We need a robot to greet people at our open days and school visits: a life-size talking humanoid on a wheeled base. Just one, built this year. It has to look like a person in casual summer clothes, in our blue and black, with a soft light on its front so people see it's awake. The legs only have to look right. It should lean to the side, spread and swing its arms, hold out a hand, close single fingers, nod, turn its head, move its eyes and talk with its jaw. Each hand carries 0.3 kg in any arm position, and the arm reaches at least 650 mm from the shoulder.

It drives indoors, on dry level floors with sills up to 10 mm, at 0.25 m/s or better. It must pass a door 800 mm wide and 2.0 m high and turn round in a 1.2 m corridor. Two of us lift it into the van, so 65 kg at most. A visitor pushing with 50 N at shoulder height mustn't tip it. It should notice people and obstacles ahead, and carry our open 15.6 inch laptop (360 by 240 mm). Main supply is 12 V; I want 1.5 hours at an average of 120 W. One stop button within reach kills all motion but leaves the computers running, nothing restarts until someone starts it on purpose, and the arms mustn't drop.

Parts and materials should stay under €4,000 without the laptop; our own hours don't count. We have filament and resin printers, a lathe, a mill, saws, a wood router and a welder. The usual firms nearby do casting, moulding, laser work, folding, powder printing and circuit boards.

## Design

## What the brief comes down to

I reckon with 50 kg, or 490 N. Three cases size the robot:

- **Push:** 50 N at the shoulder, 1,447 mm up, is 72 N m about the floor.
- **Turning on the spot:** the tyres scrub sideways.
- **Arm straight forward with 0.3 kg in the hand:** 9.81 × (0.3 × 0.61 + 1.0 × 0.46 + 1.0 × 0.12) = 7.5 N m at the shoulder, with forearm and upper arm at an estimated 1 kg each.

One robot and €4,000 rule out tooling, and most ready-made joints.

## Choices that shape it

| Question | Chosen | Loses, and why |
|---|---|---|
| Turning and sills | Four driven 200 mm wheels, steered by running the sides apart | Two driven wheels and 100 mm castors: with half the weight on the castors, a 10 mm sill asks for 245 × 0.75 = 184 N; the driven pair grips with 0.6 × 245 = 147 N |
| Legs | Bought mannequin shells over two steel posts | Printed legs: long print jobs for parts that never move |
| Large joints | Hobby servos of 2.4 N m with printed worms and screws | Servo straight on the joint: 2.4 N m at stall against 7.5. Ready-made geared actuators: nine at perhaps €300 take two thirds of the budget |
| Fingers | Servos in the forearm, pulling lines | Servos in the hand: five lying flat cover 5 × 40 × 37 = 7,400 mm², and the palm has about 6,400 |

## A base that turns without tipping

Wheelbase is 440 mm and track 576. A turn takes 0.6 × 490 × 0.22 / 0.576 × 0.1 = 11 N m a side, or nearly 13 at 56 kg. Each side has one 9 N m gearmotor, geared 30:60 by belt: 17 N m lasting, 24 at peak. At 175 deg/s the robot does 0.31 m/s. At peak the belt pulls 24 / 0.048 = 500 N; the motor shaft bears 800, so preload may leave at most 150 N in the slack run. Whether that keeps the belt from jumping teeth has to be worked out. A second belt couples the two wheels of a side.

Batteries and laptop sit low and at the rear, and balance the body. I put the centre of mass about 200 mm ahead of the rear axle: 490 × 0.2 = 98 N m against the push's 72.

The posts are 25 × 2 tube. The push puts 50 × 1.28 / 2 = 32 N m on each, and 32,000 / 770 = 42 MPa in its wall; S235 yields at 235.

## Joints: what they need and what they get

| Axis | Needs, N m | Lasting / peak, N m | Drive |
|---|---|---|---|
| Waist tilt | up to 23 at 30 deg, one arm out and one up | 25 / 60 | two servos, two screws |
| Arm lift | 9 at 70 deg | 12 / 30, there about 10 / 26 | screw, lead 8 |
| Arm swing | 7.5 | 6 / 17 | worm, 16:1 |
| Arm twist | 2.9 | 6 / 17 | worm, 16:1 |
| Elbow | 2.9 | 4 / 10 | screw, lead 8 |
| Wrist roll | 0.4 while gripping | 0.47 / 1.35 | gears, 20:11 |
| Nod | 1 | 3 / 8 | four-start screw, lead 52 |
| Head turn | friction | 1.1 / 3.2 | gears, 24:16 |
| Jaw | friction | 0.9 / 2.8 | four-start screw, lead 32 |
| Eyes | friction | 0.05 / 0.15 | links |

The elbow screw works on a lever of 42 mm near straight but only 17 at full bend. Its screw pushes with about 450 N at stall, so the last few degrees have less than the table says: 7.6 N m at peak and about 3 lasting. Against 2.9 that's too close for a guessed forearm: it must be weighed, and if it's over 1 kg, the crank needs an angle that keeps more lever. Bearings above the hips are plain: plastic on plastic, or on a bolt.

At stall a worm wheel's teeth carry 17 / 0.028 = 607 N. They have 25 degree flanks and round roots, and are thicker than half the pitch at the worm's cost. I estimate 21 to 26 MPa, where printed PA12 breaks at about 48; still to be tested, also for creep under a held arm.

A finger servo's lasting 0.45 N m on a 9.9 mm radius pulls 45 N. On a 4.6 mm offset that leaves about 2.3 N at a fingertip 90 mm out, or 9 N from four fingers. Holding 3 N by friction takes about 4 N.

## One robot, so no tooling

| Pieces | Material | Process | What it asks of the shape |
|---|---|---|---|
| Rails, bumper | aluminium 6063-T6 tube, 25 × 25 × 2 | sawn, drilled; front rail's windows milled | sleeves keep bolts from crushing the tube |
| Floor plate, deck, box | aluminium 5052-H32, 5, 2 and 1.5 mm | laser, folded | flanges take the screws |
| Motor brackets, foot and hip plates, posts, plugs | mild steel S235 | laser and fold, saw, turning; posts welded | vents for the closed posts |
| Axles | steel C45, 15 mm bright bar | turned ends, milled keyways | no ground seats |
| Torso, arms, hands, head, gear cases | ABS | filament printing | bending along the layers where it matters; pilot holes for tapping screws |
| Worms, their wheels, large screws, end stops | PA12 | nylon powder printing | threads and teeth that bear the joint loads |
| Rubbing strips; light diffuser | mahogany; acrylic | laser | flat |
| Servo boards | FR4 | circuit board | a resettable fuse for each servo plug |

Left and right pieces are mirrored on screen at no cost. Some serve both sides as they are, such as the wrist collar.

## Bought parts, supply and the stop

I buy 12 large, 11 finger, 2 wrist and 3 eye servos, wheels, pillow blocks, belts, depth camera, rangers, mannequin legs, shorts and wig.

Two 12 V 7 Ah batteries feed wheels and logic; one 6 V 12 Ah battery feeds the servos. The stop button stands in the small of the back, 1,182 mm up. It drops the relays of wheels and servos; logic branches off ahead of them. A separate start button brings the drives back.

Supply and USB cables run up inside the hollow legs. Arm leads hang in a loop behind each shoulder, so that lift and swing don't pull on them. The head's leads pass a 15 mm bore in the neck.

## Getting it together, and apart again

Frame, axles and belts come first, then the deck with batteries and boards. The torso is built from its rear plates forward: neck drive, shoulder units and nuts are laid in, and a screwed front panel closes it. It comes off again to free them, once the shorts are down and the breastplate, belly covers, front hip cover, front pelvis plate and shoulder bolts are off. The posts, welded to the hip plate, come up under the pelvis; shorts and legs slide on from below, the foot plate is bolted on, and the whole is set on the base and bolted down. Arms, head, wiring and covers follow. Under the wig, two screws free the crown over the head's servos.

## Check against the brief

| Target | Verdict |
|---|---|
| Door 800 × 2,000 mm | Met: 682 over the tyres, about 1,900 to the hair's tip |
| Turn in 1.2 m | Met with the arms down: the tyres' corners sweep 0.94 m |
| 0.25 m/s | Met: 0.31 |
| 10 mm sill | Met by calculation: about 12 N m for a pair of wheels, and the two motors give 34 |
| 65 kg | Met by estimate: 50 kg, up to 56 by a fuller count, and about 1 more for the bigger batteries; to be weighed with all changes in |
| Reach 650 mm | Met: 723 from swing axis to fingertip |
| 0.3 kg in any position | Missed for lasting effort: the swing needs 7.5 N m straight forward and has 6. It can lift there, as stall is 17, but mustn't be driven there for long. A spring at each swing joint must take at least 7.5 - 6 = 1.5 N m there, and more if the arm weighs over its estimate; its size, and its push on an arm that hangs or swings back, have to be worked out |
| 50 N push | Met by estimate; to be tested |
| Gestures | Met by estimate, as each has its own axis, but for two not shown yet: the full lean with one arm out and one up takes 23 of the waist's 25 N m, and an empty arm straight forward 9.81 × 0.58 = 5.7 of the swing's 6. Weighing comes first; a heavier body needs waist nuts on a longer lever, and the swing's spring must help the arm |
| Notice people and obstacles | To be tested: depth camera, motion sensor, three infrared and two ultrasonic rangers |
| 1.5 h at 120 W, 12 V | Missed by calculation: it takes 180 Wh, and lead batteries give about two thirds of their nominal 240 Wh at this rate, or 160. Two 12 V batteries of 9 Ah, in the same case size, make it 288 × 2/3 = 192 Wh for about 1 kg more; to be tested, as 144 Wh of it serve wheels and logic alone, and 48 the servos |
| Stop and restart | Restart met by the relay circuit. Reach missed: from in front one has to reach round the waist for the button, past moving arms. A second stop button must break the same circuit, on a post at the bumper's middle, about 0.65 m up: the hands come no lower than 0.7 m there |
| Arms don't drop | To be tested: there are no brakes. Screws climb at 8 degrees and worms at 10, so friction should hold, but grease leaves it little margin. Any drive that sinks with 0.3 kg in the hand needs a brake that closes when its supply is cut, and room for it on worm or screw is still to be found |
| Laptop | Met: a 400 × 255 mm box top. Its screen faces the legs, so one lifts it off to type |
| Look and light | Met: clothes, blue and black prints, lit belly disc |
| €4,000 | Not costed. Hobby servos, printed gearing and bought legs serve it, but the parts list must be priced, and print hours and delivery times added up to show that it can be built this year |

The long side belts have no guard, and among visitors an operator's care isn't enough. Each needs a fixed cover above it, and round it between the tyres; pulley and tyre stand only 3 mm apart, so there the tyre must screen the pulley, and the cover's play beside a loaded tyre is still to be tried. The front motor belt needs a cover too, where it stands through the floor plate ahead of the deck.

I accept this trade-off:
- The box and covers aren't sealed against dust or water.

These two stay open:
- Both waist motors hang on one servo's electronics. Unless these prove to bear both currents, the second motor needs a driver of its own.
- The servo battery allows about 5.3 A on average over 1.5 hours, while both arms gripping and lifting take 24. Either the arms rest most of the time, which the buyer has yet to be asked, or the servos need a bigger battery.

The model that follows has none of these changes yet. Belt covers, front stop button, swing springs, bigger batteries and the arms' drop test hold up its release, as do the open points on waist, elbow, belt preload, servo supply, price and date; the batteries fit as drawn.

design.py (build123d, millimetres) builds the pieces and their assembly, and ends with product, the parts list, where each made piece names the folder of its shop programs. Its other words: bodies: what moves as one, the first standing still; joins: how the copies of a body hold; joints: a tree, each at 0 in the pose drawn; loops: pins that close a linkage; couples: gears, screws, belts and cables; rolls: how it runs on the floor; cables: drawn only; order: each copy with the way it comes from, and how far; show: about six seconds of the product at work; along: threaded on before the wire is fixed; yearly: how many are made in a year; spec: the ratings, loads, sizes and flows of such a product; drives: what moves each axis; tools: tool points with their payload. Part 1 of 7:

FILE: design.py
"""Pieces and places are worked out in the robot's own frame: x forward, y to its left, z up.
The left side is drawn; the right side is its mirror image. WORLD turns the robot to face -y."""
import contextlib
import functools
import math

from build123d import *


# Printed fits
RUN = 0.3  # play a side where printed pieces run
PUSH = 0.15  # play a side where they are pushed together and glued
PLATE = 6  # frame plates
WALL = 2.4  # shells and covers
PEG_CHAMFER = 0.8  # lead-in of pegs and tenons
LAP, LAP_T = 8, 2  # the tongue inside a glued seam
SEAM_W, SEAM_DEEP = 0.8, 0.5  # two seams of the breastplate are grooves
CLEAR = {2.2: 2.5, 2.9: 3.4, 3.9: 4.5, 2.5: 2.9, 3: 3.4, 4: 4.5, 5: 5.5, 6: 6.6, 8: 8.5, 10: 11}  # clearance holes
PILOT = {2.2: 1.75, 2.9: 2.3, 3.9: 3.1}  # holes for tapping screws
PAN_HEAD = {2.2: (4.2, 1.8), 2.9: (5.5, 2.4), 3.9: (7.4, 3.2), 2: (4, 1.6), 2.5: (5, 2.1), 3: (5.6, 2.4), 4: (8, 3.1), 5: (9.5, 3.7)}  # across, high
CAP_HEAD = {5: (8.5, 4), 6: (10, 5), 8: (13, 6), 10: (16, 8)}  # ISO 4762: across, key
LOCK_NUT = {5: (8, 4.7, 6.2), 6: (10, 5.2, 7), 8: (13, 6.8, 9.2), 10: (16, 8.4, 11.4)}  # ISO 7040: flats, hexagon, high
COARSE = {2: 0.4, 3: 0.5, 4: 0.7, 5: 0.8, 6: 1, 8: 1.25, 10: 1.5}

# Servos: the ears' underside is z = 0, the output stands on the z axis, the long end points to -x
# notch: for the lead (beside the middle, wide, deep); hub, horn: the hub and top face of its horn; arms: of a cross horn (across, wide, thick)
LARGE = dict(long=66, wide=30, ears=83, ear=4, pitch=75, across=17.8, hole=5.5, up=15, down=41, axis=16.5, boss=18, boss_h=2, spline=8, top=23, screw=(4, 10), tapped=9,
             notch=(0, 7, 3.5), hub=13, horn=24.5, arms=(22, 5, 3))
STANDARD = dict(long=40.4, wide=20, ears=54.5, ear=2.5, pitch=49.5, across=10, hole=4.4, up=10, down=26.7, axis=10.1, boss=13, boss_h=1.6, spline=5.9, top=15.4, screw=(3, 8), tapped=6,
                notch=(0, 5, 2.5), hub=9, horn=16.4, arms=(17, 4, 2))
MICRO = dict(long=22.8, wide=12.2, ears=32.3, ear=2.5, pitch=27.8, across=0, hole=2.4, up=6.8, down=15.9, axis=6.1, boss=11.6, boss_h=4, spline=4.8, top=13.8, screw=(2, 6), tapped=6,
             notch=(4.3, 4, 2), hub=7.4, horn=15.3)
HORN_T, HORN_D, HORN_HOLE_R = 2, 20, 7  # a horn's arm or disc, and the web on a cross horn; the standard servo's round horn
HORN_SEAT = STANDARD["horn"] + HORN_T  # of the standard servo's screw
DISC_D, DISC_T, DISC_TOP, DISC_SCREW_R = 36, 4, 24.5, 15.3  # round horn of the large servo
FLANGE_T = 3  # of worms and screws, on that horn
POT_W, POT_H, POT_SHAFT, POT_FLATS, POT_REACH = 13, 6, 4, 2.6, 6  # the servo's own potentiometer, moved to the joint
POT_FLOOR = 2  # between a potentiometer and what turns it
POT_FOAM, POT_FOAM_W, POT_FLOAT = 2, 3, 0.5  # on a joint's axis it floats in foam tape, and follows the play of the bearing

# Base
WHEEL_D, TYRE_W, RIM_D, TRACK = 200, 106, 104, 288
AXLES, AXLE_D, AXLE_FROM, AXLE_TO = {"front": 170, "rear": -270}, 15, 42, 310
AXLE_Z, AXLE_CHAMFER, AXLE_TAPPED, AXLE_DRILLED = WHEEL_D / 2, 0.8, 16, 20
KEY_SIDE, KEYWAY_DEEP, KEYWAYS = 5, 3, ((84, 116), (205, 305))  # DIN 6885 A, 5 x 5; along the axle
BLOCK_H, BLOCK_L, BLOCK_W, BLOCK_BOLTS, BLOCK_FOOT, BLOCK_YS, GRUB_Z = 30.2, 127, 38, 95, 14, (62, 156), 15.6  # UCP202
FLOOR_LOW, FLOOR_T, FLOOR_ENDS = AXLE_Z + BLOCK_H, 5, (-345, 245)
RAIL, RAIL_WALL, RAIL_CORNER, FRAME_HALF, FRAME_REAR, FRAME_NOSE = 25, 2, 0.5, 200, -400, 315
RAIL_LOW = FLOOR_LOW + FLOOR_T
RAIL_TOP, RAIL_Y = RAIL_LOW + RAIL, FRAME_HALF - RAIL / 2
RAIL_BOLTS = (-335, -125, 70, 186, 234)
CROSS_RAILS, CROSS_BOLT_Y = (-45, 70), 131
BUMPER_X, BUMPER_GAP, SPACER_D, SPACER_WALL = FRAME_NOSE - RAIL / 2, 12, 20, 6
SLEEVE_D, SLEEVE_WALL, SLEEVE_L, SLEEVE_HOLE = 10, 1.5, RAIL - RAIL_WALL, 10.2  # dropped through a rail's top, they keep the bolts from crushing it
DECK_T, DECK_NOSE = 2, 88
DECK_TOP = RAIL_TOP + DECK_T
BOX_FRONT, BOX_TOP, BOX_T, BOX_BEND, BOX_LIP, BOX_SKIRT = -145, 300, 1.5, 2, 24, RAIL_LOW + 2
BOX_SCREWS, BOX_SCREW_RISE = (-380, -165), 6.5  # over the rail's middle, so that a driver passes the belt
BOX_TOP_SCREWS, BOX_FLANGE = [(x, BOX_TOP - 14) for x in (-360, -272.5, -185)], 18  # (x, z) along the sides' top edge; the flange on their front edge
PANEL = {"Start button": ((150, 278), 16, 1), "Main switch": ((110, 278), 12, 1),
         "Drive charging socket": ((-8, 284), 12, 1), "Servo charging socket": ((-60, 284), 12, 1)}  # (y, z) in the box's back, thread, pitch
GROMMET_AT, GROMMET_D, LEADS_AT, LEADS_D = (-120, 272), 20, (-175, 0), 25  # for the laptop's leads, and for the motors'
BOX_HOLES = [(GROMMET_AT, GROMMET_D), *((at, d + 0.2) for at, d, _ in PANEL.values())]
CARRIAGE_NECK, WASHER_T = 10, 2  # DIN 603 M10, ISO 7089
PULLEY_FLANGE, PULLEY_HUB, PULLEY_HUB_D, BELT_PLAY, BELT_PITCH = 1.5, 8, 36, 1, 5  # HTD 5M
SIDE_BELT_W, MOTOR_BELT_W = 15, 25  # the motor's belt carries the torque of both wheels
MOTOR_TEETH, AXLE_TEETH, MOTOR_CENTRES, MOTOR_DROP = 30, 60, 160.7, 12  # a belt of 550; the motor lies lower than the axles
MOTOR_FACE, DRIVE_PULLEY_Y, SIDE_PULLEY_Y = 81, 83, 204  # the motor's belt pulls near the middle of its shaft
MOTOR_D, MOTOR_L, MOTOR_PCD, MOTOR_BOSS, MOTOR_TAPPED = 63, 215, 52, 40, 10
MOTOR_SHAFT, MOTOR_SHAFT_L, MOTOR_KEY, HUB_KEYWAY = 14, 40, (12, 37), 2.3  # its key, along the shaft; a hub's keyway is so deep
BRACKET_SHEET, BRACKET_W, BRACKET_FOOT, BRACKET_LEG, BRACKET_HOLE, BRACKET_BOLTS = 4, 92, 42, 76, MOTOR_BOSS + 0.3, (-36, 36)
BRACKET_TOP = BLOCK_H + MOTOR_DROP
BATTERY_L, BATTERY_H, BATTERY_X, BATTERIES = 151, 94, -300, ((57.5, 65), (-7.5, 65), (-65, 50))  # (y, width)
STRAP_W, STRAP_T, STRAP_HALF, STRAP_PLAY, STRAP_FOOT = 25, 1.5, 90, 1.5, 24
STOP_BAR = (6, 150, 12)  # in front of the batteries and behind them
CONTROLLER_AT, CONTROLLER, COMPUTER_AT, COMPUTER = (-185, -108), (66, 130), (-185, 100), (56, 85)
CONTROLLER_HOLES, COMPUTER_HOLES = [(x, y) for x in (-29, 29) for y in (-61, 61)], [(x, y) for x in (-24.5, 24.5) for y in (-39, 19)]  # the computer's: 58 x 49
STAND_OFF_D, STAND_OFF_L, CLINCH_D = 4.2, 10, 6.4  # self-clinching M2.5 and M3 stand-offs, M5 nuts
POLE_X, POLE_IN, POLE_H, POLE_TAPPED = 12 - BATTERY_L / 2, 10, 5, 11  # a battery's terminals: along it, in from its sides, high
LUG_PALM, LUG_PALM_T, LUG_TUBE, LUG_END = 11, 2, 6.8, 20.5  # for 10 mm2 on an M5 screw
FUSES_AT, FUSE_WAYS, FUSE_FEED, FUSE_CLAMP_Y, FUSE_EARS = (-335, 150), (-13.5, 0, 13.5, 27), -29, -14, 43  # on each side; one feed for all four fuses
MINUS_AT, MINUS_WAYS, BLOCK_TOP, CLAMP_DEEP = (-335, 110), (-30, -18, -6, 6, 18, 30), 22, 8  # on each side; one wire to a clamp
RELAYS_AT, RELAY_EAR, EAR_T = ((-262, 166), (-262, 134)), 21, 3  # on each side
SONAR_Y, SONAR_Z, SONAR_T = 125, 252, 6
RANGER_YS, RANGER_RISE, RANGER_WINDOW = (0, 132, -132), 3, (46, 13, 3.5)  # they lie in the front rail, so far over its middle; window: wide, high, corner
RANGER_PITCH, RANGER_EAR, RANGER_SOCKET, RANGER_PLUG_HOLE = 37, 1.5, (5, -12.4), 10  # the GP2Y0A21 pattern: its screws run along its line of sight
STRIP_W, STRIP_T, BUMPER_STRIP, RAIL_STRIP, RAIL_STRIP_Y = 20, 3, (350, (-150, 0, 150)), (82, (-29, 29)), 66  # rubbing strips: long, and their screws
LAPTOP = (240, 360, 20, 228)  # deep, wide, thick, and the lid's height

# Stop button, as sold
STOP_D = 22  # threaded body in the hole
STOP_COLLAR = 29.5  # collar diameter
STOP_COLLAR_H = 11  # collar height
STOP_HEAD = 40  # mushroom head diameter
STOP_HEAD_H = 19  # head height
STOP_RISE = 39  # head's top above the panel, without a key
STOP_TRAVEL = 5  # travel to the latch
STOP_KEY_D = 0  # lock barrel in the head, 0 for twist release
STOP_PANEL = 2  # panel thickness that it is drawn for
STOP_MAX_PANEL = 5  # thickest panel
STOP_NUT = 29  # fixing ring diameter
STOP_NUT_H = 6  # fixing ring height
STOP_DEEP = 47  # depth behind the panel's front, without solder tabs
STOP_BLOCK_W = 10  # width of one contact block
STOP_BLOCK_L = 38  # length of the contact blocks
STOP_BLOCKS = 1  # contact blocks side by side
STOP_SCREW = 5.5  # head of a terminal screw, turned from behind (0: solder tabs)
STOP_TERM_W = 0  # solder tab's width (0: screw terminals)
STOP_TERM_T = 0  # solder tab's thickness
STOP_TERM_L = 0  # solder tab's length
STOP_HOLE, STOP_FACE, STOP_HOLDER_T, STOP_HOLDER_W, STOP_HOLDER_IN, STOP_FOOT = 22.3, 106, 4, 40, 24, 42  # it stands in the small of the back, so far behind the waist's middle

# Legs
FOOT_PLATE, FOOT_T, TOE_TONGUE = (-62, DECK_NOSE, 142), 6, (175, 20)  # rear, front, half width; under each sole a tongue: its end, half width
SOLE_Z, HIP_T = DECK_TOP + FOOT_T, 4
POST_X, POST_Y, POST_OD, POST_WALL, PLUG_D, PLUG_L, PLUG_COLLAR, PLUG_THREAD = 20, 55, 25, 2, 20.6, 22, 4, 10
TOE_SCREW = (160, 66)
LEG = ((185, -34, 62, 25, 87, 2.3), (240, -24, 62, 25, 86, 2.2), (300, -20, 53, 24, 86, 2.1), (380, -33, 57, 22, 100, 2.1), (480, -52, 64, 18, 124, 2.1), (560, -44, 68, 20, 126, 2.1),
       (640, -26, 80, 20, 128, 2.1), (760, -36, 88, 17, 140, 2.1), (900, -48, 94, 15, 150, 2.2), (1024, -44, 92, 15, 136, 2.3))
FOOT = ((-42, -8, 22, 42, 68, 2.2), (-30, -14, 52, 29, 81, 2.4), (10, -16, 84, 24, 88, 2.4), (60, -16, 78, 22, 94, 2.4), (110, -14, 52, 20, 104, 2.5), (165, -12, 32, 20, 110, 2.7), (205, -8, 22, 27, 100, 2.6), (224, -2, 13, 42, 76, 2.2))  # along x: z, then y
WAISTBAND, BAND_LOW, BAND_TOP, BAND_T, HIP_BAND_TOP = (-52, 108, -125, 125, 4), 1098, 1122, 5, 1128
SHORTS = ((648, -42, 104, 10, 176, 2.3), (710, -52, 108, 7, 181, 2.3), (790, -64, 111, 2, 181, 2.3), (880, -74, 114, -16, 176, 2.4), (980, -78, 116, -96, 168, 2.5), (1050, -70, 115, -150, 156, 2.8),
          (1080, -59, 112, -139, 141, 3.3), (1102, *WAISTBAND))
CLOTH, FOLDS, FOLD_DEEP = 1.6, 9, 3.5

# Torso; its frame stands on the waist axis, midway between the plates
WAIST_X, WAIST_Z = 28, 1182
TORSO_IN = 35  # inner faces of the plates
TORSO_OUT = TORSO_IN + PLATE
RIB_IN = 19.5  # inner faces of ribs, connectors and arm plates: the room for a cradle
RIB_MID, RIB_OUT = RIB_IN + PLATE / 2, RIB_IN + PLATE
TIER_LOW, TIER_HIGH = 60, 150  # seams between the plates
TORSO_EDGE = {0: 96, TIER_LOW: 118, TIER_HIGH: 143}  # half width by height
WAIST_EDGE_Z = 10
KEY_Y, KEY_W, KEY_H = 95, 20, 8  # keys across those seams
TENON = 12
UPPER_TENONS, LOWER_TENONS = (170, 215, 285), (48, 80)
SPACER_AT = (108, 78)
RIB_SCREWS, LOWER_RIB_SCREW, SPACER_SCREW, FRAME_SCREW_L = {1: (192.5, 262), -1: (157.5, 192.5)}, 95, 14, 16  # into the upper ribs' front and rear edges; the last two: from the front
LIFT_AT = (135, 305)  # shoulder bolt
LIFT_PIVOT, LIFT_NUT = (88, 203), (78, 260)
WAIST_PIVOT, WAIST_NUT = (70, -97), (74, 26)
EAR_R, CAP_PEG_AT, CAP_PEG_D = 11, 14, 4
POST_D = 14  # posts of cradles and nuts
NOTCH_Y, NOTCH_LOW, NOTCH_HIGH = 110, 196, 291  # room for the swing servo
CABLE_WINDOW = (48, 300)
CAMERA_Z, CAMERA_H, CAMERA_W, CAMERA_FRONT, CAMERA_BACK_W, CAMERA_BACK = 120, 36, 274, 84, 180, 27
NECK_PIVOT, NOD_AT = (3, 258), (-22, 323)  # (x, z) of the neck cradle's posts and of the nod bolt
JOURNAL_D, JOURNAL_L = 30, 12  # waist bearings
PELVIS_IN = TORSO_OUT + 0.4
PELVIS_OUT = PELVIS_IN + PLATE
PELVIS_HALF, PELVIS_TOP, PELVIS_FLOOR, PELVIS_BOTTOM = 110, -55, -138, -146
BELLY_D, BELLY_FACE, BELLY_T, BELLY_HOLES, BELLY_HOLE_R, WAIST_LEAD_R = 104, 78, 7, 10, 28, 44.3
LAMP_D, LAMP_X, LAMP_POST_R, LAMP_LEDS, LAMP_LEAD_AT = 66, 66, 17, 20, (-9.2, -43.3)  # behind the belly disc
DISC_BACK, DIFFUSER_D, DIFFUSER_T, DISC_LUG = 4, 74, 2, (10, 38, -9)  # the disc's lugs: wide, inner radius, end
HIP_BOLTS = [(x, y) for x in (-26, 26) for y in (-88, 88)]
COVER_PEG = 6

# Screw drives
SCREW_D, SCREW_ROOT, SCREW_LEAD, SCREW_AT_ROOT, SCREW_AT_CREST = 20, 14.4, 8, 4.8, 2.8
WAIST_SCREW_TURNS, LIFT_SCREW_TURNS, ELBOW_SCREW_TURNS = 16, 14.5, 10
END_STOP_T, END_STOP_RIM, END_STOP_PEG, END_STOP_RECESS = 5, 1.5, (7, 4), 5  # a blunt cone on the tips of lift and elbow screws; its square peg (wide, long); it sinks so far into the elbow's nut
NUT_H, NUT_W = 22, 28
CRADLE_DEEP, CRADLE_PIVOT, CRADLE_END = 22, 12, 9.5  # the posts lie so far under the servo's ears

# Chest covers: rows (z, x0, x1, y0, y1, fullness), and outlines (y, z) seen from the front
CHEST = ((136, -8, 78, -131, 131, 3.4), (168, -15, 85, -136, 136, 3.4), (200, -15, 85, -135, 135, 3.2), (235, -7, 77, -128, 128, 3.2),
         (262, 3, 67, -120, 120, 3.2), (290, 13, 57, -120, 120, 3.4), (310, 19, 51, -120, 120, 3.6))
BELLY = ((8, 8, 62, -96, 96, 3.2), (35, -2, 72, -106, 106, 3.2), (70, -6, 76, -116, 116, 3.2), (104, -4, 74, -124, 124, 3.2))
COLLAR_PANEL = [(0, 299), (22, 306, 30), (62, 305, 80), (110, 290), (72, 272, 90), (45, 263.5), (20, 259, 60), (0, 259)]
UPPER_STERNUM = [(0, 259 - PUSH), (20, 259 - PUSH), (44, 262.6), (51, 235, 50), (39, 199.5 + PUSH), (0, 199.5 + PUSH)]
MIDDLE_STERNUM = [(0, 199.5), (33.5 - PUSH, 199.5), (33.5 - PUSH, 158.5), (0, 171.5)]
LOWER_STERNUM = [(0, 171.5 - PUSH), (33.5 - PUSH, 158.5 - PUSH), (33.5 - PUSH, 139), (0, 139)]
PECTORAL = [(33.5, 168), (33.5, 199.5), (39.4, 199.5), (51.6, 235, 50), (44.6, 262.7), (72.2, 271.4, 90), (104, 286), (108, 240, 30), (140, 222), (140, 168)]
LOWER_PECTORAL = [(33.5, 139), (33.5, 168 - PUSH), (140, 168 - PUSH), (140, 139)]
BELLY_COVER = [(0, 100), (122, 100), (122, 30), (50, 12), (0, 12)]  # in two halves for the printer's bed
COVER_PEGS = {"collar": [(45, 285)], "upper": [(12, 235)], "middle": [(12, 188)], "lower": [(12, 147)], "pectoral": [(112, 180)], "band": [(52, 158), (116, 158)], "belly": [(62, 82)]}
PECTORAL_SCREWS, BELLY_SCREW, STERNUM_SEAM = ((58, 228, 38), (97, 275, 19)), (85, 75), 244  # the pectoral's: y, z, long
SENSOR_Z, SENSOR_D, SENSOR_LEAD_Z = 78, 23, 96  # motion sensor

# Worm gearboxes: the wheel turns about z, its hub points to +z, the worm lies along y
WORM_MODULE, WHEEL_TEETH, WORM_PITCH_R, WHEEL_W = 3.5, 16, 10, 12
WORM_ANGLE, WORM_SHIFT = 25, 1.2  # the wheel's teeth are so much thicker than half the pitch, and the worm's thread so much thinner
WORM_LEAD = math.pi * WORM_MODULE
WHEEL_R = WORM_MODULE * WHEEL_TEETH / 2
WORM_X = WHEEL_R + WORM_PITCH_R
WORM_CREST, WORM_ROOT, WORM_FOOT, WORM_END, WORM_PIN = 12.8, 6.5, 30, -22.5, 8  # foot, end: along y
CASE_R, CASE_TOP, CASE_FACE, LID_T = 34.5, -WHEEL_W / 2 - RUN, 16, 5
LID_FACE = CASE_TOP - LID_T
STEP_D, STEP_END, HUB_D, HUB_FLATS, HUB_BORE, HUB_END = 46, 10, 36, 32, 28, 36
HUB_BORE_FLATS, HUB_BORE_SWING, HUB_SCREW_PITCH, FLATS_PLAY = 21.2, 1.5, 8, 0.1  # four screws go into the hub's end, behind its flats; the elbow's screw swings between them, in a bore so much longer each way
COLLAR_D = 50
LID_SCREWS = [(-26.5, -26.5), (-26.5, 26.5), (49.5, -29.5), (-6, 35)]
SWING_Y, SWING_Z = 129, 265  # middle of the swing wheel
ARM_Y, TWIST_Z = 213, 224  # middle of the twist wheel
LID_BOSSES, LID_BOSS_H = [(14, -21), (14, 21), (-19, -21), (-19, 21)], 7.5
CONNECTOR_X = (2, 22)  # where a connector's foot lies on the swing lid
LID_RIB_ENDS, LID_RIB_TOE = (-28, 54), 3  # ribs lead the lift screw's force from each foot to the lid's screws: their ends, and their height there
LID_RIB_STEP = (41, 50)  # where they fall to that height, so that the cradle slides in over them; a heel of the connector fills the step
SHOULDER_IN, SHOULDER_OUT, SHOULDER_TOP, SHOULDER_HALF, SHOULDER_WALL, SHOULDER_BACK = 168, 248, 311, 35, 5, 6
SHOULDER_FLOOR, SHOULDER_LEDGE, SHOULDER_LEDGE_IN = 4, 7, 15  # the floor is thicker along each cheek, where the arm hangs on it

# Upper arm; its frame stands on the twist axis, under the twist case
ELBOW_AT, ELBOW_NUT = (-20, -208), (1.6, -55)
ELBOW_BEND = 12
ELBOW_CRANK, CRANK_ANGLE = 44, -21  # the holder's pin, seen from the elbow along the forearm's x
HOLDER_DROP, LUG_R, LUG_W = 72, 8, 10
HOLDER_CHEEK_H, HOLDER_CHEEK_TOP, HOLDER_THROAT = 14, (-30, -4), 8  # the holder's side walls rise beside the servo: so high, from and to; the radius under its long end
ARM_FLANGE, ARM_HUB_LOW, ARM_HUB_HALF = 5, -32, 25
ARM_PLATE = [(-30, -5), (30, -5), (38, -40, 20), (38, -138, 12), (-11, -153, 8), (-11, -196), (-9.5, -205), (-30.5, -211), (-44, -160, 30), (-44, -40, 20)]
ARM_WINDOWS = [[(-30, -72, 3), (24, -72, 3), (-30, -102, 3)], [(26, -84, 3), (26, -128, 3), (-14, -140, 3), (-26, -114, 3)]]
ARM_BRACES = [(-37, -52), (31, -52)]
POT_GEAR_MODULE, POT_GEAR_TEETH, POT_GEAR_W = 1.5, 16, 4
ELBOW_POT = (ELBOW_AT[0], ELBOW_AT[1] + POT_GEAR_MODULE * POT_GEAR_TEETH)
UPPER_ARM = ((-196, -52, 30, -35, 35, 3.2), (-160, -54, 50, -39, 39, 3.2), (-110, -54, 57, -42, 42, 3.2), (-60, -52, 55, -42, 42, 3.2), (-4, -40, 42, -37, 37, 3.0))
BICEPS = ((-160, 44, 60, -4, 4, 2.0), (-150, 36, 63, -13, 13, 2.0), (-125, 26, 67, -26, 26, 2.0), (-85, 18, 70, -34, 34, 2.1), (-45, 16, 66, -32, 32, 2.2), (-22, 16, 60, -27, 27, 2.2), (-2, 14, 53, -22, 22, 2.3))
BICEPS_RIM = ((0, 0), (22, 0), (30, -45), (31.5, -85), (24, -125), (11, -150), (3.5, -161), (0, -161))  # its edge is squared off to this outline
FRONT_COVER = [(-1, -8), (52, -8), (52, -156), (7, -156, 6)]
REAR_COVER = [(-2, -8), (5, -150, 10), (-4, -172, 6), (-42, -172, 4), (-46, -184), (-49, -184), (-49, -8)]
COVER_POSTS = {"front": [(14, -40), (31, -110)], "rear": [(-20, -40), (-30, -150)]}

# Forearm; its frame stands on the elbow bolt, x toward the inner side of the arm, -z toward the hand
FOREARM_SKIN = ((-268, -21, 31, -32, 32, 2.7), (-240, -24, 33, -36, 36, 2.9), (-205, -22, 34, -35, 35, 2.7), (-175, -22, 40, -38, 38, 2.6), (-140, -25, 47, -44, 44, 2.7),
                (-100, -26, 50, -47, 47, 2.7), (-60, -25, 50, -46, 46, 2.7), (-26, -19, 46, -39, 39, 2.6))
CAP_TOP, CAP_LOW, SHELL_SEAM, SLEEVE_TOP, SLEEVE_LOW, WRIST_END = -26, -31, -120, -205, -246, -268
SHELL_SPLIT = 16  # x of the seam between rear shells and front covers
CAP_TENON_AT, CAP_TENON = (9, 34), (8, 4, 3)  # of the upper shell, in the cap
BED_TOP, BED_T, BED_HALF, BED_ENDS = 14.7, 7, 38, (-35, -162)
BED_SCREWS, BED_STOP = [(31, -62), (30, -157.5)], 6  # (y, z), on each side; the lines pull the bed's end against two stops
COVER_SCREWS = [(37.5, -85), (28.5, -180)]  # (y, z), on each side
FINGER_SERVOS = [(12, -54, 1), (-12, -54, 1), (21, -112, 1), (0, -132, -1), (-21, -112, 1)]  # (y, z) of the output, and the way its short end points
SERVO_FINGERS = ("thumb", "little", "index", "middle", "ring")
LINE_GUIDES = [(-93, 41.5), (-151, 40)]  # z, and x of the top
PULLEY_D, PULLEY_GROOVE, PULLEY_LOW, PULLEY_TOP = 22, 19, 11.9, STANDARD["horn"]  # under the round horn
WRIST_X, WRIST_MODULE, WRIST_TEETH, WRIST_PINION, WRIST_ANGLE, WRIST_SERVO_Z = 13, 1.25, 20, 11, 25, -231
WRIST_PIN, WRIST_PIN_L, THRUST_WASHER = 9, 4, (20, 28, 1)  # the pinion's end runs in the collar; the lines pull the palm against a washer
WRIST_HUB, WRIST_FLATS, WRIST_BORE, WRIST_PLATE, WRIST_PLUG = 19, 16.4, 12, 6, 12
WRIST_SCREWS = [(18, 22), (18, -22)]
RIGHT_ROLL, WRIST_TRAVEL, FINGER_SERVO_SPEED = 80, 99, 450

# Hand; its frame stands on the wrist axis, x out of the palm, y toward the thumb
PALM_HALF, PALM_FLOOR = 11, 7.5
PALM = [(-24, -THRUST_WASHER[2], 3), (24, -THRUST_WASHER[2], 3), (33, -20, 10), (33, -58), (43, -72, 8), (42, -88), (22, -92), (-2, -92), (-24, -88), (-45, -73), (-40, -40, 30)]
FINGERS = {"index": (32, -96, 9), "middle": (10, -100, 3), "ring": (-14, -97, -2), "little": (-36, -85, -8)}  # knuckle (y, z) and splay
PHALANGES = {"finger": (17, 40, 23, 27), "little": (15.5, 32, 21, 24), "thumb": (19, 30, 0, 30)}  # thickness, and three lengths
TONGUE, PIN_D, LINE_HOLE, LINE_OFFSET, CURL = 6.4, 3, 2.2, 4.6, 70
PIN_HOLE = PIN_D + 0.2  # where a pin is glued in
LINE_SLOT, DRUM_D, DRUM_BACK, HEEL = 2.4, 9.2, 1, 0.8  # the lines cross each hinge in a slot, round a drum; HEEL: the stop's height, of the tongue's radius
CUP_AT, CUP_ANGLE, CUP_SPLIT, CUP_TONGUES, CUP_R, CUP = (-20, -60), 45, 16, {"ring": 22, "little": -6}, 5, 12  # the slanting hinge of ring and little finger
LINK_WIDTHS, LINK_TOP = {"ring": (-23, -4), "little": (-44.5, -15.8)}, -50  # the links are squared off there
CUP_GAP, CUP_WEDGE = 1.5, 6.7  # between palm and link at the pin; the gap opens toward the palm's side, and its back is the stop
LINE_MOUTHS = [(-28.2, -43), (-33, -51.8), (-10.7, -59.8), (-14.7, -69.6)]  # blunted, so that they don't cut the lines
THUMB_HINGE, THUMB_KNUCKLE, THUMB_SPLAY, THUMB_ROLL, THUMB_SWING, THUMB_LINES_Z = (33, -38), (58, -54), 50, 45, 45, -42
THUMB_PIN_L, THUMB_LUG_R = 34, 5
HAND_COVER = ((-92, -16, 24, -60, 90, 2.2), (-60, -19, 24, -70, 74, 2.2), (-30, -19, 24, -68, 68, 2.2), (1, -16, 24, -60, 60, 2.2))
HAND_SCREWS = [(21, -26), (-20, -25), (22, -80)]

# Neck; its frame stands on the nod bolt
NECK_X, NECK_D, NECK_TOP, NECK_BORE, NECK_SLOT = 6, 36, 100, 15, 13
NECK_PIN, NECK_NUT_L, NECK_NUT_D = (52, 75), 55, 24
NECK_LEAD, NECK_STARTS, NECK_ROOT, NECK_CREST = 52, 4, 6.5, 9
TURN_MODULE, TURN_TEETH, TURN_PINION, TURN_W, TURN_JOURNAL, TURN_SERVO_Z = 2, 24, 16, 10, 24, 17.5

# Head; its frame stands on the turning axis, on top of the neck gear
HEAD_SKIN = ((-45, 70, 90, -10, 10, 2.1), (-40, 46, 95, -23, 23, 2.2), (-30, 20, 97, -37, 37, 2.2), (-15, -7, 99, -50, 50, 2.3), (0, -37, 101, -58, 58, 2.3), (25, -64, 104, -66, 66, 2.45),
             (50, -78, 106, -70, 70, 2.55), (75, -84, 108, -72, 72, 2.6), (100, -84, 107, -72, 72, 2.5), (125, -76, 98, -67, 67, 2.35), (147, -58, 78, -54, 54, 2.2), (161, -34, 54, -36, 36, 2.1), (169, -4, 24, -12, 12, 2))
HEAD_WALL, MOUTH_Z, MASK_Z, BROW_Z, FACE_BACK, SKULL_LOW = 2.8, -7, 27, 95, 28, 24
NOSE = ((10, 0, 12), (15, 2, 13), (19, 13, 14), (25, 20, 12), (33, 17, 10), (48, 10, 8), (66, 3, 7), (82, 0, 9))  # z, height, half width
FEATURES = ((0, -2, 21, 5, 5.5), (0, -12, 18, 4.5, 5), (0, -32, 20, 9, 4), (31, 83, 22, 6, 3), (44, 38, 17, 14, 4), (12, 21, 6, 5, 3))  # y, z, spread in y and z, height: lips, chin, brows, cheeks, nostrils
HOLLOWS = ((25, 70, 16, 11, -2.5), (0, -20, 20, 3.5, -1.5), (30, 6, 10, 14, -1.5))  # eye sockets, under the lip, beside the mouth
EYE_AT, EYE_R, EYE_BACK, EYE_SERVO_X, EYE_DECK, EYE_LEAD, EYE_LEAD_D = (88, 31, 66), 13, -6, -30, -8.3, (3.6, -3.8), 2.6
LEVER, LEVER_HEADING, TILT_HEADING, TILT_SERVO, BRACKET_T = 13.5, 222, 205, (-10, 34), 6  # eye mechanism; its levers are as long as the servos' arms
EYE_LEVER, TILT_LEVER = ((LEVER * math.cos(math.radians(a)), LEVER * math.sin(math.radians(a))) for a in (LEVER_HEADING, TILT_HEADING))
LEVER_LOW, LEVER_TOP, LINK_T = 11.3, MICRO["horn"], 3
EAR_AT, EAR_FACE, EAR_H, SPEAKER_D = (8, 60), 72.5, 14, 40
FRAME_IN, FRAME_OUT, FRAME_TOP, FRAME_FRONT = 36, 45, 40.5, 46
JAW_AT, JAW_SCREW_X, JAW_SERVO_Z, JAW_ARM_IN, JAW_ARM_T, JAW_GRIP = (0, 24), 32, 50, 26, 5, (73, -18)
JAW_LEAD, JAW_ROOT, JAW_CREST, JAW_GROOVE = 32, 5, 7, 3
JAW_CORNER = (66, -30)  # (x, z) of its lower rear corner, which passes the neck's nut when the open jaw turns
FACE_SCREWS = {"mouth": (38, 15), "mask": (38, 34)}
SKULL, MASK_LAP = HEAD_SKIN[4:10], (6, 44, 88)  # the mask's tongues in the rear skull: long, from and to
CROWN_SCREW, CROWN_PAD = (12, 69, 102), 66  # under the wig
WIG_CENTRE, WIG_SIZE = (26, 4, 94), (106, 90, 112)
WIG_TUFTS = ((-25, 72, 64), (-45, 50, 40), (55, 46, 58), (72, 20, 66), (35, 16, 44), (15, 32, 20))  # heading, rise, extra length

# Boards on the back; their frame has x up, y to the left and z out of the back
TRAY_Y, TRAY_ENDS, TRAY_W, TRAY_T, STAND_OFF, TRAY_SCREWS = 60, (56, 252), 60, 3, 6, (88, 236)
BOARD_T, BOARD_AT, BOARD_SIZE, BOARD_CORNER, BOARD_HOLE = 1.6, 100, (84, 56), 3, 3.2
BOARD_HOLES = [(x, y) for x in (-37, 37) for y in (-23, 23)]
HEADER_XS, HEADER_Y, RIBBON_X, SENSE_X, TERMINAL_X, TERMINAL_PITCH = [-7.62 + 5.08 * k for k in range(8)], 19.05, 10.16, 36.3, -35, 9.52  # servo plugs: three pins at 2.54
MEGA_AT, MEGA_SIZE = 199, (101.6, 53.3)
MEGA_HOLES = [(36.8, 24.1), (35.6, -24.1), (-45.7, 24.1), (-39.4, -24.1)]  # the Mega 2560 pattern
HUB_Z, AMPLIFIER_Z = 178, 78
LINE, BATTERY_WIRE, POWER_WIRE, LIGHT_WIRE, COIL_WIRE, USB_CABLE, NETWORK_CABLE = 0.8, 6, 3.6, 3, 1.8, 4, 5  # braided line; wire of 10, 4, 2.5 and 0.5 mm2
TIE_AT, TIE_POST = (175, 98.5), (10, 60)  # where an arm's leads are tied, so that they don't pull at their plugs
RED, DARK = "red plastic", "black plastic"
SERVO_WIRES = (DARK, "#8c1e16 plastic", "#b4551c plastic")  # minus, plus and signal
LARGE_LEAD, SERVO_LEAD, MICRO_LEAD, LEAD = ((d, *SERVO_WIRES) for d in (1.7, 1.3, 1.1, 1))  # 0.5, 0.34 and 0.14 mm2; for sensors
MOTOR_LINK, SPEAKER_LEAD, CAMERA_LEAD = (1.7, DARK, RED), (1, DARK, RED), (1.6, DARK)  # two pairs; USB
LEG_INLET, LEG_INLET_D = 335, 22


ADD, CUT, KEEP = Mode.ADD, Mode.SUBTRACT, Mode.INTERSECT
X, Y, Z = Vector(1, 0, 0), Vector(0, 1, 0), Vector(0, 0, 1)
UP = (Align.CENTER, Align.CENTER, Align.MIN)
DOWN = (Align.CENTER, Align.CENTER, Align.MAX)
BOTH = (1, -1)
FAR = 400


def sin(degrees):
    return math.sin(math.radians(degrees))


def cos(degrees):
    return math.cos(math.radians(degrees))


def frame(origin, z=Z, x=None):
    """A place: its origin, and where its z and x point."""
    z = Vector(z).normalized()
    return Location(Plane(origin, x_dir=x if x is not None else Y if abs(z.X) > 0.9 else X - z * z.X, z_dir=z))


def spot(place, *point):
    return (place * Pos(*point)).position


def way(place, direction):
    return spot(place, *direction) - place.position


def on(axis, u, v, w):
    """The point (u, v) of a sketch square to the axis, at w along it."""
    return Vector({"X": (w, u, v), "Y": (u, w, v), "Z": (u, v, w)}[axis])


def outline(axis, corners, level=0):
    """A sketch from corners (u, v) or (u, v, radius)."""
    points, turns = [on(axis, c[0], c[1], level) for c in corners], []
    for k, (corner, p) in enumerate(zip(corners, points)):
        if len(corner) < 3:
            turns.append((p,))
            continue
        a, b = (points[k - 1] - p).normalized(), (points[(k + 1) % len(points)] - p).normalized()
        half, r = math.acos(a.dot(b)) / 2, corner[2]
        turns.append((p + a * (r / math.tan(half)), p + (a + b).normalized() * (r / math.sin(half) - r), p + b * (r / math.tan(half))))
    edges = []
    for here, following in zip(turns, turns[1:] + turns[:1]):
        edges += [Edge.make_three_point_arc(*here)] if len(here) > 1 else []
        edges += [Edge.make_line(here[-1], following[0])] if (here[-1] - following[0]).length > 1e-6 else []
    return Face(Wire(edges))


def symmetric(half):
    """The corners of an outline from those on its +u side."""
    return [*half, *[(-c[0], *c[1:]) for c in half[::-1] if c[0]]]


def slab(axis, corners, start, end, mode=ADD):
    extrude(outline(axis, corners, start), amount=abs(end - start), dir=on(axis, 0, 0, end - start).normalized(), mode=mode)


def link(axis, a, b, start, end, mode=ADD):
    """A lever between two round ends (u, v, radius)."""
    heading = math.degrees(math.atan2(b[1] - a[1], b[0] - a[0]))
    lean = math.degrees(math.acos((a[2] - b[2]) / math.dist(a[:2], b[:2])))
    rim = lambda c, turn: on(axis, c[0] + c[2] * cos(heading + turn), c[1] + c[2] * sin(heading + turn), start)
    edges = [Edge.make_three_point_arc(rim(a, lean), rim(a, 180), rim(a, -lean)), Edge.make_line(rim(a, -lean), rim(b, -lean)),
             Edge.make_three_point_arc(rim(b, -lean), rim(b, 0), rim(b, lean)), Edge.make_line(rim(b, lean), rim(a, lean))]
    extrude(Face(Wire(edges)), amount=abs(end - start), dir=on(axis, 0, 0, end - start).normalized(), mode=mode)


def block(x0, x1, y0, y1, z0, z1, mode=ADD):
    with Locations(((x0 + x1) / 2, (y0 + y1) / 2, (z0 + z1) / 2)):
        Box(abs(x1 - x0), abs(y1 - y0), abs(z1 - z0), mode=mode)


def rods(axis, centres, d, start, end, mode=ADD):
    """Round posts or holes along an axis."""
    with Locations(*[frame(on(axis, u, v, min(start, end)), on(axis, 0, 0, 1)) for u, v in centres]):
        Cylinder(d / 2, abs(end - start), align=UP, mode=mode)


def rod(axis, d, start, end, u=0, v=0, mode=ADD):
    rods(axis, [(u, v)], d, start, end, mode)


def bars(axis, centres, du, dv, start, end, mode=ADD):
    """Square tenons or mortises along an axis."""
    with Locations(*[on(axis, u, v, (start + end) / 2) for u, v in centres]):
        Box(*on(axis, du, dv, abs(end - start)), mode=mode)


def tenons(axis, centres, du, dv, start, end):
    """Square tenons or pegs along an axis, with a lead-in at each end."""
    with BuildPart() as tenon:
        Box(*on(axis, du, dv, abs(end - start)))
        along = getattr(Axis, axis)
        chamfer(tenon.edges() - tenon.edges().filter_by(along), PEG_CHAMFER)
    with Locations(*[on(axis, u, v, (start + end) / 2) for u, v in centres]):
        add(tenon.part)


def bore(seats, d, depth, start=0, mode=CUT):
    """Holes down from the seats of screw heads."""
    with Locations(*[seat * Pos(0, 0, -start) for seat in seats]):
        Cylinder(d / 2, depth - start, align=DOWN, mode=mode)


def lathe(profile, mode=ADD, axis=Axis.Z):
    """A revolve of (radius, z) corners."""
    revolve(outline("Y", profile), axis, mode=mode)


def mirrored(part):
    """The right-hand piece of a left-hand one."""
    with BuildPart() as other:
        add(part)
        mirror(about=Plane.XZ, mode=Mode.REPLACE)
    return other.part


def gear_outline(module, teeth, backlash, level=0, turn=0, addendum=1.0, dedendum=1.25, angle=20, round_roots=False):
    """Involute teeth; one points along +x, turned by turn."""
    pitch = module * teeth / 2
    base, root, tip = pitch * cos(angle), pitch - dedendum * module, pitch + addendum * module
    involute = lambda r: math.tan(math.acos(min(base / r, 1))) - math.acos(min(base / r, 1))
    half = lambda r: math.degrees((math.pi * module / 2 - backlash) / (2 * pitch) + involute(pitch) - involute(r))
    point = lambda r, a: Vector(r * cos(a), r * sin(a), level)
    foot, edges = max(base, root + (0.4 if round_roots else 0.1) * module), []
    radii = (foot, (foot + tip) / 2, tip)
    for k in range(teeth):
        mid, following = turn + 360 * k / teeth, turn + 360 * (k + 1) / teeth
        rising, falling = [point(r, mid - half(r)) for r in radii], [point(r, mid + half(r)) for r in radii[::-1]]
        edges += [Edge.make_three_point_arc(*rising), Edge.make_line(rising[-1], falling[0]), Edge.make_three_point_arc(*falling)]
        gap = [falling[-1], point(root, mid + half(foot)), point(root, following - half(foot)), point(foot, following - half(foot))]
        edges += [Edge.make_three_point_arc(gap[0], point(root, (mid + following) / 2), gap[-1])] if round_roots else [Edge.make_line(a, b) for a, b in zip(gap, gap[1:])]
    return Face(Wire(edges))


def thread(root, crest, lead, at_root, at_crest, start, halves, starts=1, phase=0):
    """A right-hand trapezoidal thread, so many half turns up from z = start; a ridge faces +x at z = phase."""
    step, span, first, last = lead / starts, 180 / starts, -3, halves * starts + 3
    profile = [(root, -at_root / 2), (crest, -at_crest / 2), (crest, at_crest / 2), (root, at_root / 2), (root, step - at_root / 2)]
    angles = [span * k / 6 for k in range(7)]
    rails = [Edge.make_spline([(r * cos(a), r * sin(a), z + lead * a / 360) for a in angles], [(-r * sin(a), r * cos(a), lead / math.tau) for a in (0, span)],
                              parameters=[math.radians(a) for a in angles], scale=False) for r, z in profile]
    flanks = [Face.make_surface_from_curves(a, b) for a, b in zip(rails, rails[1:])]
    up = lambda k, n: Pos(0, 0, start + k * step / 2) * Rot(0, 0, 360 * (start - phase) / lead + span * (k + 2 * n))
    faces = [up(k, n) * flank for n in range(starts) for k in range(first, last) for flank in flanks]
    for n in range(starts):  # both ends run out to a point, and are cut off square
        for end, free, rail_, beyond in ((first, (first, first + 1), rails[0], -step), (last, (last - 2, last - 1), rails[-1], step)):
            point = Vector(0, 0, start + end * step / 2 + beyond)
            faces += [face for k in free for face in Shell.make_loft([Wire([up(k, n) * rail_]), Vertex(point)], True).faces()]
            faces.append(Face(Wire.make_polygon([*(spot(up(end, n), r, 0, z) for r, z in profile), point])))
    return Solid(Shell(faces)).fix() & Solid.make_cylinder(2 * crest, halves * lead / 2, Plane.XY.offset(start))


def lead_in(root, crest, top):
    """Chamfers the end of a thread down to its root."""
    lathe([(root - 0.3, top), (crest + 1, top + root - crest - 1.3), (crest + 1, top)], CUT)


def between(rows, z):
    """The row at z, on curves through the given rows that never overshoot them."""
    rows = sorted(rows)
    rates = [[(v - u) / (b[0] - a[0]) for u, v in zip(a, b)] for a, b in zip(rows, rows[1:])]
    slopes = [rates[0], *([2 * p * q / (p + q) if p * q > 0 else 0 for p, q in zip(a, b)] for a, b in zip(rates, rates[1:])), rates[-1]]
    k = max([0, *(i for i in range(len(rows) - 1) if rows[i][0] <= z)])
    h = rows[k + 1][0] - rows[k][0]
    t = (z - rows[k][0]) / h
    return [(1 + 2 * t) * (1 - t) ** 2 * a + t * (1 - t) ** 2 * h * p + t * t * (3 - 2 * t) * b + t * t * (t - 1) * h * q for a, b, p, q in zip(rows[k], rows[k + 1], slopes[k], slopes[k + 1])]


def inset(rows, z, wall):
    """That row, a wall's thickness further in."""
    row, above, below = between(rows, z), between(rows, z + 0.5), between(rows, z - 0.5)
    return [z, *(row[i] + wall * min(math.hypot(1, above[i] - below[i]), 3) * (1 if i % 2 else -1) for i in range(1, 5)), row[5]]


def rim_point(row, angle):
    z, x0, x1, y0, y1, full = row
    r = (abs(cos(angle)) ** full + abs(sin(angle)) ** full) ** (-1 / full)
    return Vector((x0 + x1) / 2 + (x1 - x0) / 2 * r * cos(angle), (y0 + y1) / 2 + (y1 - y0) / 2 * r * sin(angle), z)


def ring(points):
    return Wire([Edge.make_spline(points, periodic=True, parameters=list(range(len(points) + 1)))])


@functools.cache
def skin(rows, wall=0.0, low=0.0, high=0.0, sections=14):
    """A smooth solid through rows (z, x0, x1, y0, y1, fullness); with wall, the room in it, whose ends lie low and high further out."""
    z0, z1 = min(rows)[0] - low, max(rows)[0] + high
    levels = [z0 + (z1 - z0) * k / (sections - 1) for k in range(sections)]
    return Solid.make_loft([ring([rim_point(inset(rows, z, wall), 189 + 18 * k) for k in range(20)]) for z in levels])


def lap(rows, wall, root, tongue, *ends):
    """Inside a glued seam, between the bounds of two blocks: the root thickens one piece's wall, the tongue lies against the other's."""
    with BuildPart() as band:
        block(*root)
        add(skin(rows, wall / 2, *ends), mode=KEEP)
    with BuildPart() as lip:
        block(*tongue)
        add(skin(rows, wall + PUSH, *ends), mode=KEEP)
        add(band.part)
        add(skin(rows, wall + PUSH + LAP_T, *ends), mode=CUT)
    return lip.part


def servo_seats(servo, below=False, every=1):
    """The screws through a servo's ears; every = 2 takes two across the corners."""
    middle = servo["axis"] - servo["long"] / 2
    holes = [(middle + a * servo["pitch"] / 2, b * servo["across"] / 2) for a, b in ((1, 1), (1, -1), (-1, -1), (-1, 1))][::every if servo["across"] else 2]
    return [frame((x, y, 0), -Z) if below else Pos(x, y, servo["ear"]) for x, y in holes]


def servo_window(servo, places, d, length):
    """Room for servos that lie on their ears, with the holes for their screws and a notch for the lead."""
    with Locations(*[p * Pos(servo["axis"] - servo["long"] / 2, 0, 0) for p in places]):
        Box(servo["long"] + 0.5, servo["wide"] + 0.5, servo["down"] + 0.5, align=DOWN, mode=CUT)
    beside, wide, deep = servo["notch"]
    with Locations(*[p * Pos(servo["axis"], beside, 0) for p in places]):
        Box(2 * deep, wide, servo["down"] + 0.5, align=DOWN, mode=CUT)
    bore([p * s for p in places for s in servo_seats(servo)], PILOT[d], length + 1.5, servo["ear"])


def pot_pocket(place, beside=POT_FOAM, before=POT_FLOAT):
    """The seat of a potentiometer whose face is z = 0 of the place, with the hole for its shaft."""
    with Locations(place * Pos(0, 0, before)):
        Box(POT_W + 2 * beside, POT_W + 2 * beside, POT_H + 4 + before, align=DOWN, mode=CUT)
        Cylinder(POT_SHAFT / 2 + 0.6, POT_FLOOR - before, align=UP, mode=CUT)


def pot_slot(place, depth=POT_REACH + 1):
    """The slot that turns that potentiometer's shaft."""
    with Locations(place):
        Box(POT_SHAFT + 0.2, POT_FLATS + 0.1, depth, align=UP, mode=CUT)


def horn_pocket(servo, screw_room):
    """A hub's pocket for the servo's cross horn, and the holes for the screw that holds both on the spline."""
    long, wide, _ = servo["arms"]
    rod("Z", servo["hub"] + 2 * PUSH, 0, servo["horn"], mode=CUT)
    for size in ((long, wide), (wide, long)):
        bars("Z", [(0, 0)], size[0] + 2 * PUSH, size[1] + 2 * PUSH, 0, servo["horn"], CUT)
    rod("Z", CLEAR[servo["screw"][0]], 0, FAR, mode=CUT)
    rod("Z", screw_room, servo["horn"] + HORN_T, FAR, mode=CUT)


DISC_SEATS = [Pos(DISC_SCREW_R * cos(a), DISC_SCREW_R * sin(a), DISC_TOP + FLANGE_T) for a in (45, 135, 225, 315)]
PULLEY_SEATS = [Pos(0, s * HORN_HOLE_R, HORN_SEAT) for s in BOTH]


def hip_top():
    return WAIST_Z + PELVIS_BOTTOM


def motor_places():
    """The left motor drives the rear axle, the right one the front axle."""
    along = math.sqrt(MOTOR_CENTRES**2 - MOTOR_DROP**2)
    return {1: ("rear", AXLES["rear"] + along), -1: ("front", AXLES["front"] - along)}


BLOCK_HOLES = [(x + d * BLOCK_BOLTS / 2, y) for x in AXLES.values() for d in BOTH for y in BLOCK_YS]
CROSS_HOLES = [(x, s * CROSS_BOLT_Y) for x in CROSS_RAILS for s in BOTH]
BRACKET_BOLT_Y = MOTOR_FACE + BRACKET_SHEET - BRACKET_FOOT + 12
STRAP_BOLTS = [(BATTERY_X + 30, s * (STRAP_HALF + STRAP_FOOT - 9)) for s in BOTH]
STOP_BAR_XS = [BATTERY_X + s * (BATTERY_L + STOP_BAR[0] + 0.4) / 2 for s in BOTH]
STOP_BAR_SEATS = [frame((0, s * 30, -DECK_T), -Z) for s in BOTH]

MODULES = {name: (at, d, [(at[0] + x, at[1] + y) for x, y in holes]) for name, at, d, holes in (("Base controller", CONTROLLER_AT, 3, CONTROLLER_HOLES), ("Computer", COMPUTER_AT, 2.5, COMPUTER_HOLES))}
EAR_SCREWS = [(x + s * FUSE_EARS, y) for x, y in (FUSES_AT, MINUS_AT) for s in BOTH] + [(x + RELAY_EAR, y) for x, y in RELAYS_AT]
SONAR_SEATS = [frame((BUMPER_X - RAIL / 2 - SONAR_T, s * 14, RAIL_TOP + 1.5 * RAIL + BUMPER_GAP), -X) for s in BOTH]
RANGER_SEATS = [frame((RANGER_EAR, s * RANGER_PITCH / 2, 0), X) for s in BOTH]
RANGER_AT = Pos(BUMPER_X - RAIL / 2 + RAIL_WALL, 0, RAIL_TOP + RAIL / 2 + RANGER_RISE)


def both_sides(points):
    return [(x, s * y) for x, y in points for s in BOTH]


TORSO = Pos(WAIST_X, 0, WAIST_Z)


def plate_at(x):
    """A flat torso plate: its own x runs to the left, its y through its thickness."""
    return frame((x, 0, 0), Z, Y)


def aimed(pivot, nut, across):
    """The place of a cradled servo whose output points from its posts at the nut; across is the posts' axis."""
    along = (Vector(nut) - Vector(pivot)).normalized()
    return frame(Vector(pivot) + along * CRADLE_PIVOT, along, across.cross(along))


def waist_servo():
    return TORSO * aimed((0, *WAIST_PIVOT), (0, *WAIST_NUT), -X)


def lift_servo():
    return TORSO * aimed((0, *LIFT_PIVOT), (0, *LIFT_NUT), -X)


def pegs(*covers):
    return [peg for cover in covers for peg in COVER_PEGS[cover]]


SWING = TORSO * frame((0, SWING_Y, SWING_Z), Y, -Z)
TWIST = TORSO * frame((0, ARM_Y, TWIST_Z), -Z, -Y)
ARM = TORSO * Pos(0, ARM_Y, TWIST_Z - CASE_FACE)
FOREARM = ARM * Pos(ELBOW_AT[0], 0, ELBOW_AT[1]) * Rot(0, -ELBOW_BEND, 0)
CRANK = (ELBOW_CRANK * cos(CRANK_ANGLE), ELBOW_CRANK * sin(CRANK_ANGLE))
WORM_SERVO = frame((WORM_X, WORM_FOOT + DISC_TOP, 0), -Y, X)
WHEEL_POT = Pos(0, 0, CASE_TOP - POT_FLOOR)
LID_SEATS = [frame((x, y, LID_FACE), -Z) for x, y in LID_SCREWS]
GREASE_SEAT = frame((0, 0.7 - CASE_R, STEP_END + 2), -Y)
HUB_SCREWS = [(a * (HUB_FLATS + HUB_BORE_FLATS) / 4, b * HUB_SCREW_PITCH / 2) for a in BOTH for b in BOTH]
LIFT_HINGE = (SWING_Z - LIFT_AT[1], LIFT_AT[0] - SWING_Y)  # (x, z) in the swing case
LIFT_POT = frame((LIFT_HINGE[0], WORM_FOOT + DISC_TOP + POT_FLOOR, LIFT_HINGE[1]), -Y, X)
SHOULDER_SEATS = [frame((x, y, LID_FACE - LID_BOSS_H - SHOULDER_LEDGE), -Z) for x, y in LID_BOSSES]
ARM_PLATE_SEATS = [frame((x, RIB_OUT, ARM_HUB_LOW + 6), Y) for x in (-19.5, 19.5)]
PLATE_TURN = Rot(0, 90, 0)
ELBOW_POT_AT = frame((ELBOW_POT[0], POT_FLOOR - RIB_OUT, ELBOW_POT[1]), -Y, X)
ELBOW_PIN, ELBOW_NUT_AT = spot(FOREARM, CRANK[0], 0, CRANK[1]), spot(ARM, ELBOW_NUT[0], 0, ELBOW_NUT[1])


def elbow_servo():
    along = (ELBOW_NUT_AT - ELBOW_PIN).normalized()
    return frame(ELBOW_PIN + along * HOLDER_DROP, along, Y.cross(along))


def finger_servo(y, z, short):
    return frame((BED_TOP, y, z), X, short * Z)


WRIST_CENTRES = WRIST_MODULE * (WRIST_TEETH + WRIST_PINION) / 2
WRIST_SERVO_Y = STANDARD["long"] / 2 - STANDARD["axis"]
WRIST_SERVO = frame((WRIST_X - math.sqrt(WRIST_CENTRES**2 - WRIST_SERVO_Y**2), WRIST_SERVO_Y, WRIST_SERVO_Z), -Z, Y)
BED_SEATS = [frame((BED_TOP, s * y, z), X) for y, z in BED_SCREWS for s in BOTH]
FOREARM_COVER_SEATS = [frame((SHELL_SPLIT + 4, s * y, z), X) for y, z in COVER_SCREWS for s in BOTH]
WRIST_SEATS = [frame((x, y, WRIST_END + 3), -Z) for x, y in WRIST_SCREWS]
HAND_SEATS = [frame((-PALM_HALF - 2, y, z), -X) for y, z in HAND_SCREWS]
CUP_HINGE = Pos(0, *CUP_AT) * Rot(-CUP_ANGLE, 0, 0)  # turns about its y; the links lie toward its -z
THUMB_BASE = frame((0, *THUMB_HINGE), -Y, X)  # turns about its y; the thumb lies toward its -z
THUMB = Pos(0, *THUMB_KNUCKLE) * Rot(THUMB_SPLAY, 0, 0) * Rot(0, 0, -THUMB_ROLL)


def knuckle(finger):
    y, z, splay = FINGERS[finger]
    return Pos(0, y, z) * Rot(splay, 0, 0)


def size_of(finger):
    return finger if finger in PHALANGES else "finger"


NECK = TORSO * Pos(NOD_AT[0], 0, NOD_AT[1])
HEAD = NECK * Pos(NECK_X, 0, NECK_TOP + TURN_W)
EYES = HEAD * Pos(EYE_AT[0], 0, EYE_AT[2])
TURN_CENTRES = TURN_MODULE * (TURN_TEETH + TURN_PINION) / 2
TURN_SERVO_Y = LARGE["long"] / 2 - LARGE["axis"]
TURN_SERVO = frame((-math.sqrt(TURN_CENTRES**2 - TURN_SERVO_Y**2), TURN_SERVO_Y, TURN_SERVO_Z), -Z, Y)
TURN_HEADING = math.degrees(math.atan2(TURN_SERVO_Y, TURN_SERVO.position.X))
JAW_SERVO = frame((JAW_SCREW_X, 0, JAW_SERVO_Z), -Z, Y)
JAW_SUPPORT_SEATS = [Pos(JAW_SCREW_X - 7, s * (FRAME_IN + FRAME_OUT) / 2, JAW_SERVO_Z - STANDARD["ear"]) for s in BOTH]
PAN_SERVO = frame((EYE_SERVO_X, EYE_AT[1], EYE_DECK), Z, Y)
TILT_SERVO_AT = frame((TILT_SERVO[0], -BRACKET_T / 2 - MICRO["ear"], TILT_SERVO[1]), Y, X)
TILT_LINK_Y = TILT_SERVO_AT.position.Y + LEVER_TOP + RUN
BRACKET_FACE = 96  # x of the pad behind the brow
CROWN_SEAT = frame(CROWN_SCREW, Y)
NOD_PIVOT, NOD_PIN = spot(TORSO, NECK_PIVOT[0], 0, NECK_PIVOT[1]), spot(NECK, NECK_PIN[0], 0, NECK_PIN[1])


def nod_servo():
    return aimed(NOD_PIVOT, NOD_PIN, Y)


def face_seats(name):
    x, z = FACE_SCREWS[name]
    return [frame((x, s * (FRAME_OUT + 17), z), s * Y) for s in BOTH]


BACK = TORSO * frame((-TORSO_OUT, 0, 0), -X, Z)
BOARD_LOW = TRAY_T + STAND_OFF
BOARD_TOP = BOARD_LOW + BOARD_T
TRAY_SEATS = [Pos(x, 0, TRAY_T) for x in TRAY_SCREWS]
TIE_SEATS = [Pos(s * 12, 0, 3.5) for s in BOTH]
BOARD_SEATS = [Pos(at + x, y, BOARD_TOP) for at, holes in ((BOARD_AT, BOARD_HOLES), (MEGA_AT, MEGA_HOLES)) for x, y in holes]


# ---------------------------------------------------------------- standard parts, servos, potentiometers

def pan_screw(d, length, pointed):
    across, high = PAN_HEAD[d]
    tip = [(0, -length), (0.1 * d, -length), (d / 2, 0.8 * d - length)] if pointed else [(0, -length), (d / 2 - 0.3, -length), (d / 2, 0.3 - length)]
    with BuildPart() as screw:
        lathe([*tip, (d / 2, 0), (across / 2, 0), (across / 2, 0.55 * high), (across / 3, high), (0, high)])
        with Locations((0, 0, high)):
            Box(0.9 * d, 0.22 * d, high, mode=CUT)
            Box(0.22 * d, 0.9 * d, high, mode=CUT)
    return screw.part


def cap_screw(d, length):
    across, key = CAP_HEAD[d]
    with BuildPart() as screw:
        lathe([(0, -length), (d / 2 - 0.6, -length), (d / 2, 0.6 - length), (d / 2, 0), (across / 2, 0), (across / 2, 0.9 * d), (across / 2 - 0.1 * d, d), (0, d)])
        slab("Z", hexagon(key), 0.45 * d, d, CUT)
    return screw.part


def hexagon(flats):
    return [(flats / math.sqrt(3) * cos(a), flats / math.sqrt(3) * sin(a)) for a in range(0, 360, 60)]


def make_shoulder_nut():
    """Set with end play, and locked with a grade that is safe on ABS."""
    with BuildPart() as nut:
        slab("Z", hexagon(LOCK_NUT[8][0]), 0, LOCK_NUT[8][1])
        rod("Z", 8, 0, LOCK_NUT[8][1], mode=CUT)
    return nut.part


def lock_nut(d):
    flats, body, high = LOCK_NUT[d]
    with BuildPart() as nut:
        slab("Z", hexagon(flats), 0, body)
        lathe([(0, body), (0.47 * flats, body), (0.4 * flats, high), (0, high)])
        rod("Z", d, 0, high, mode=CUT)
    return nut.part
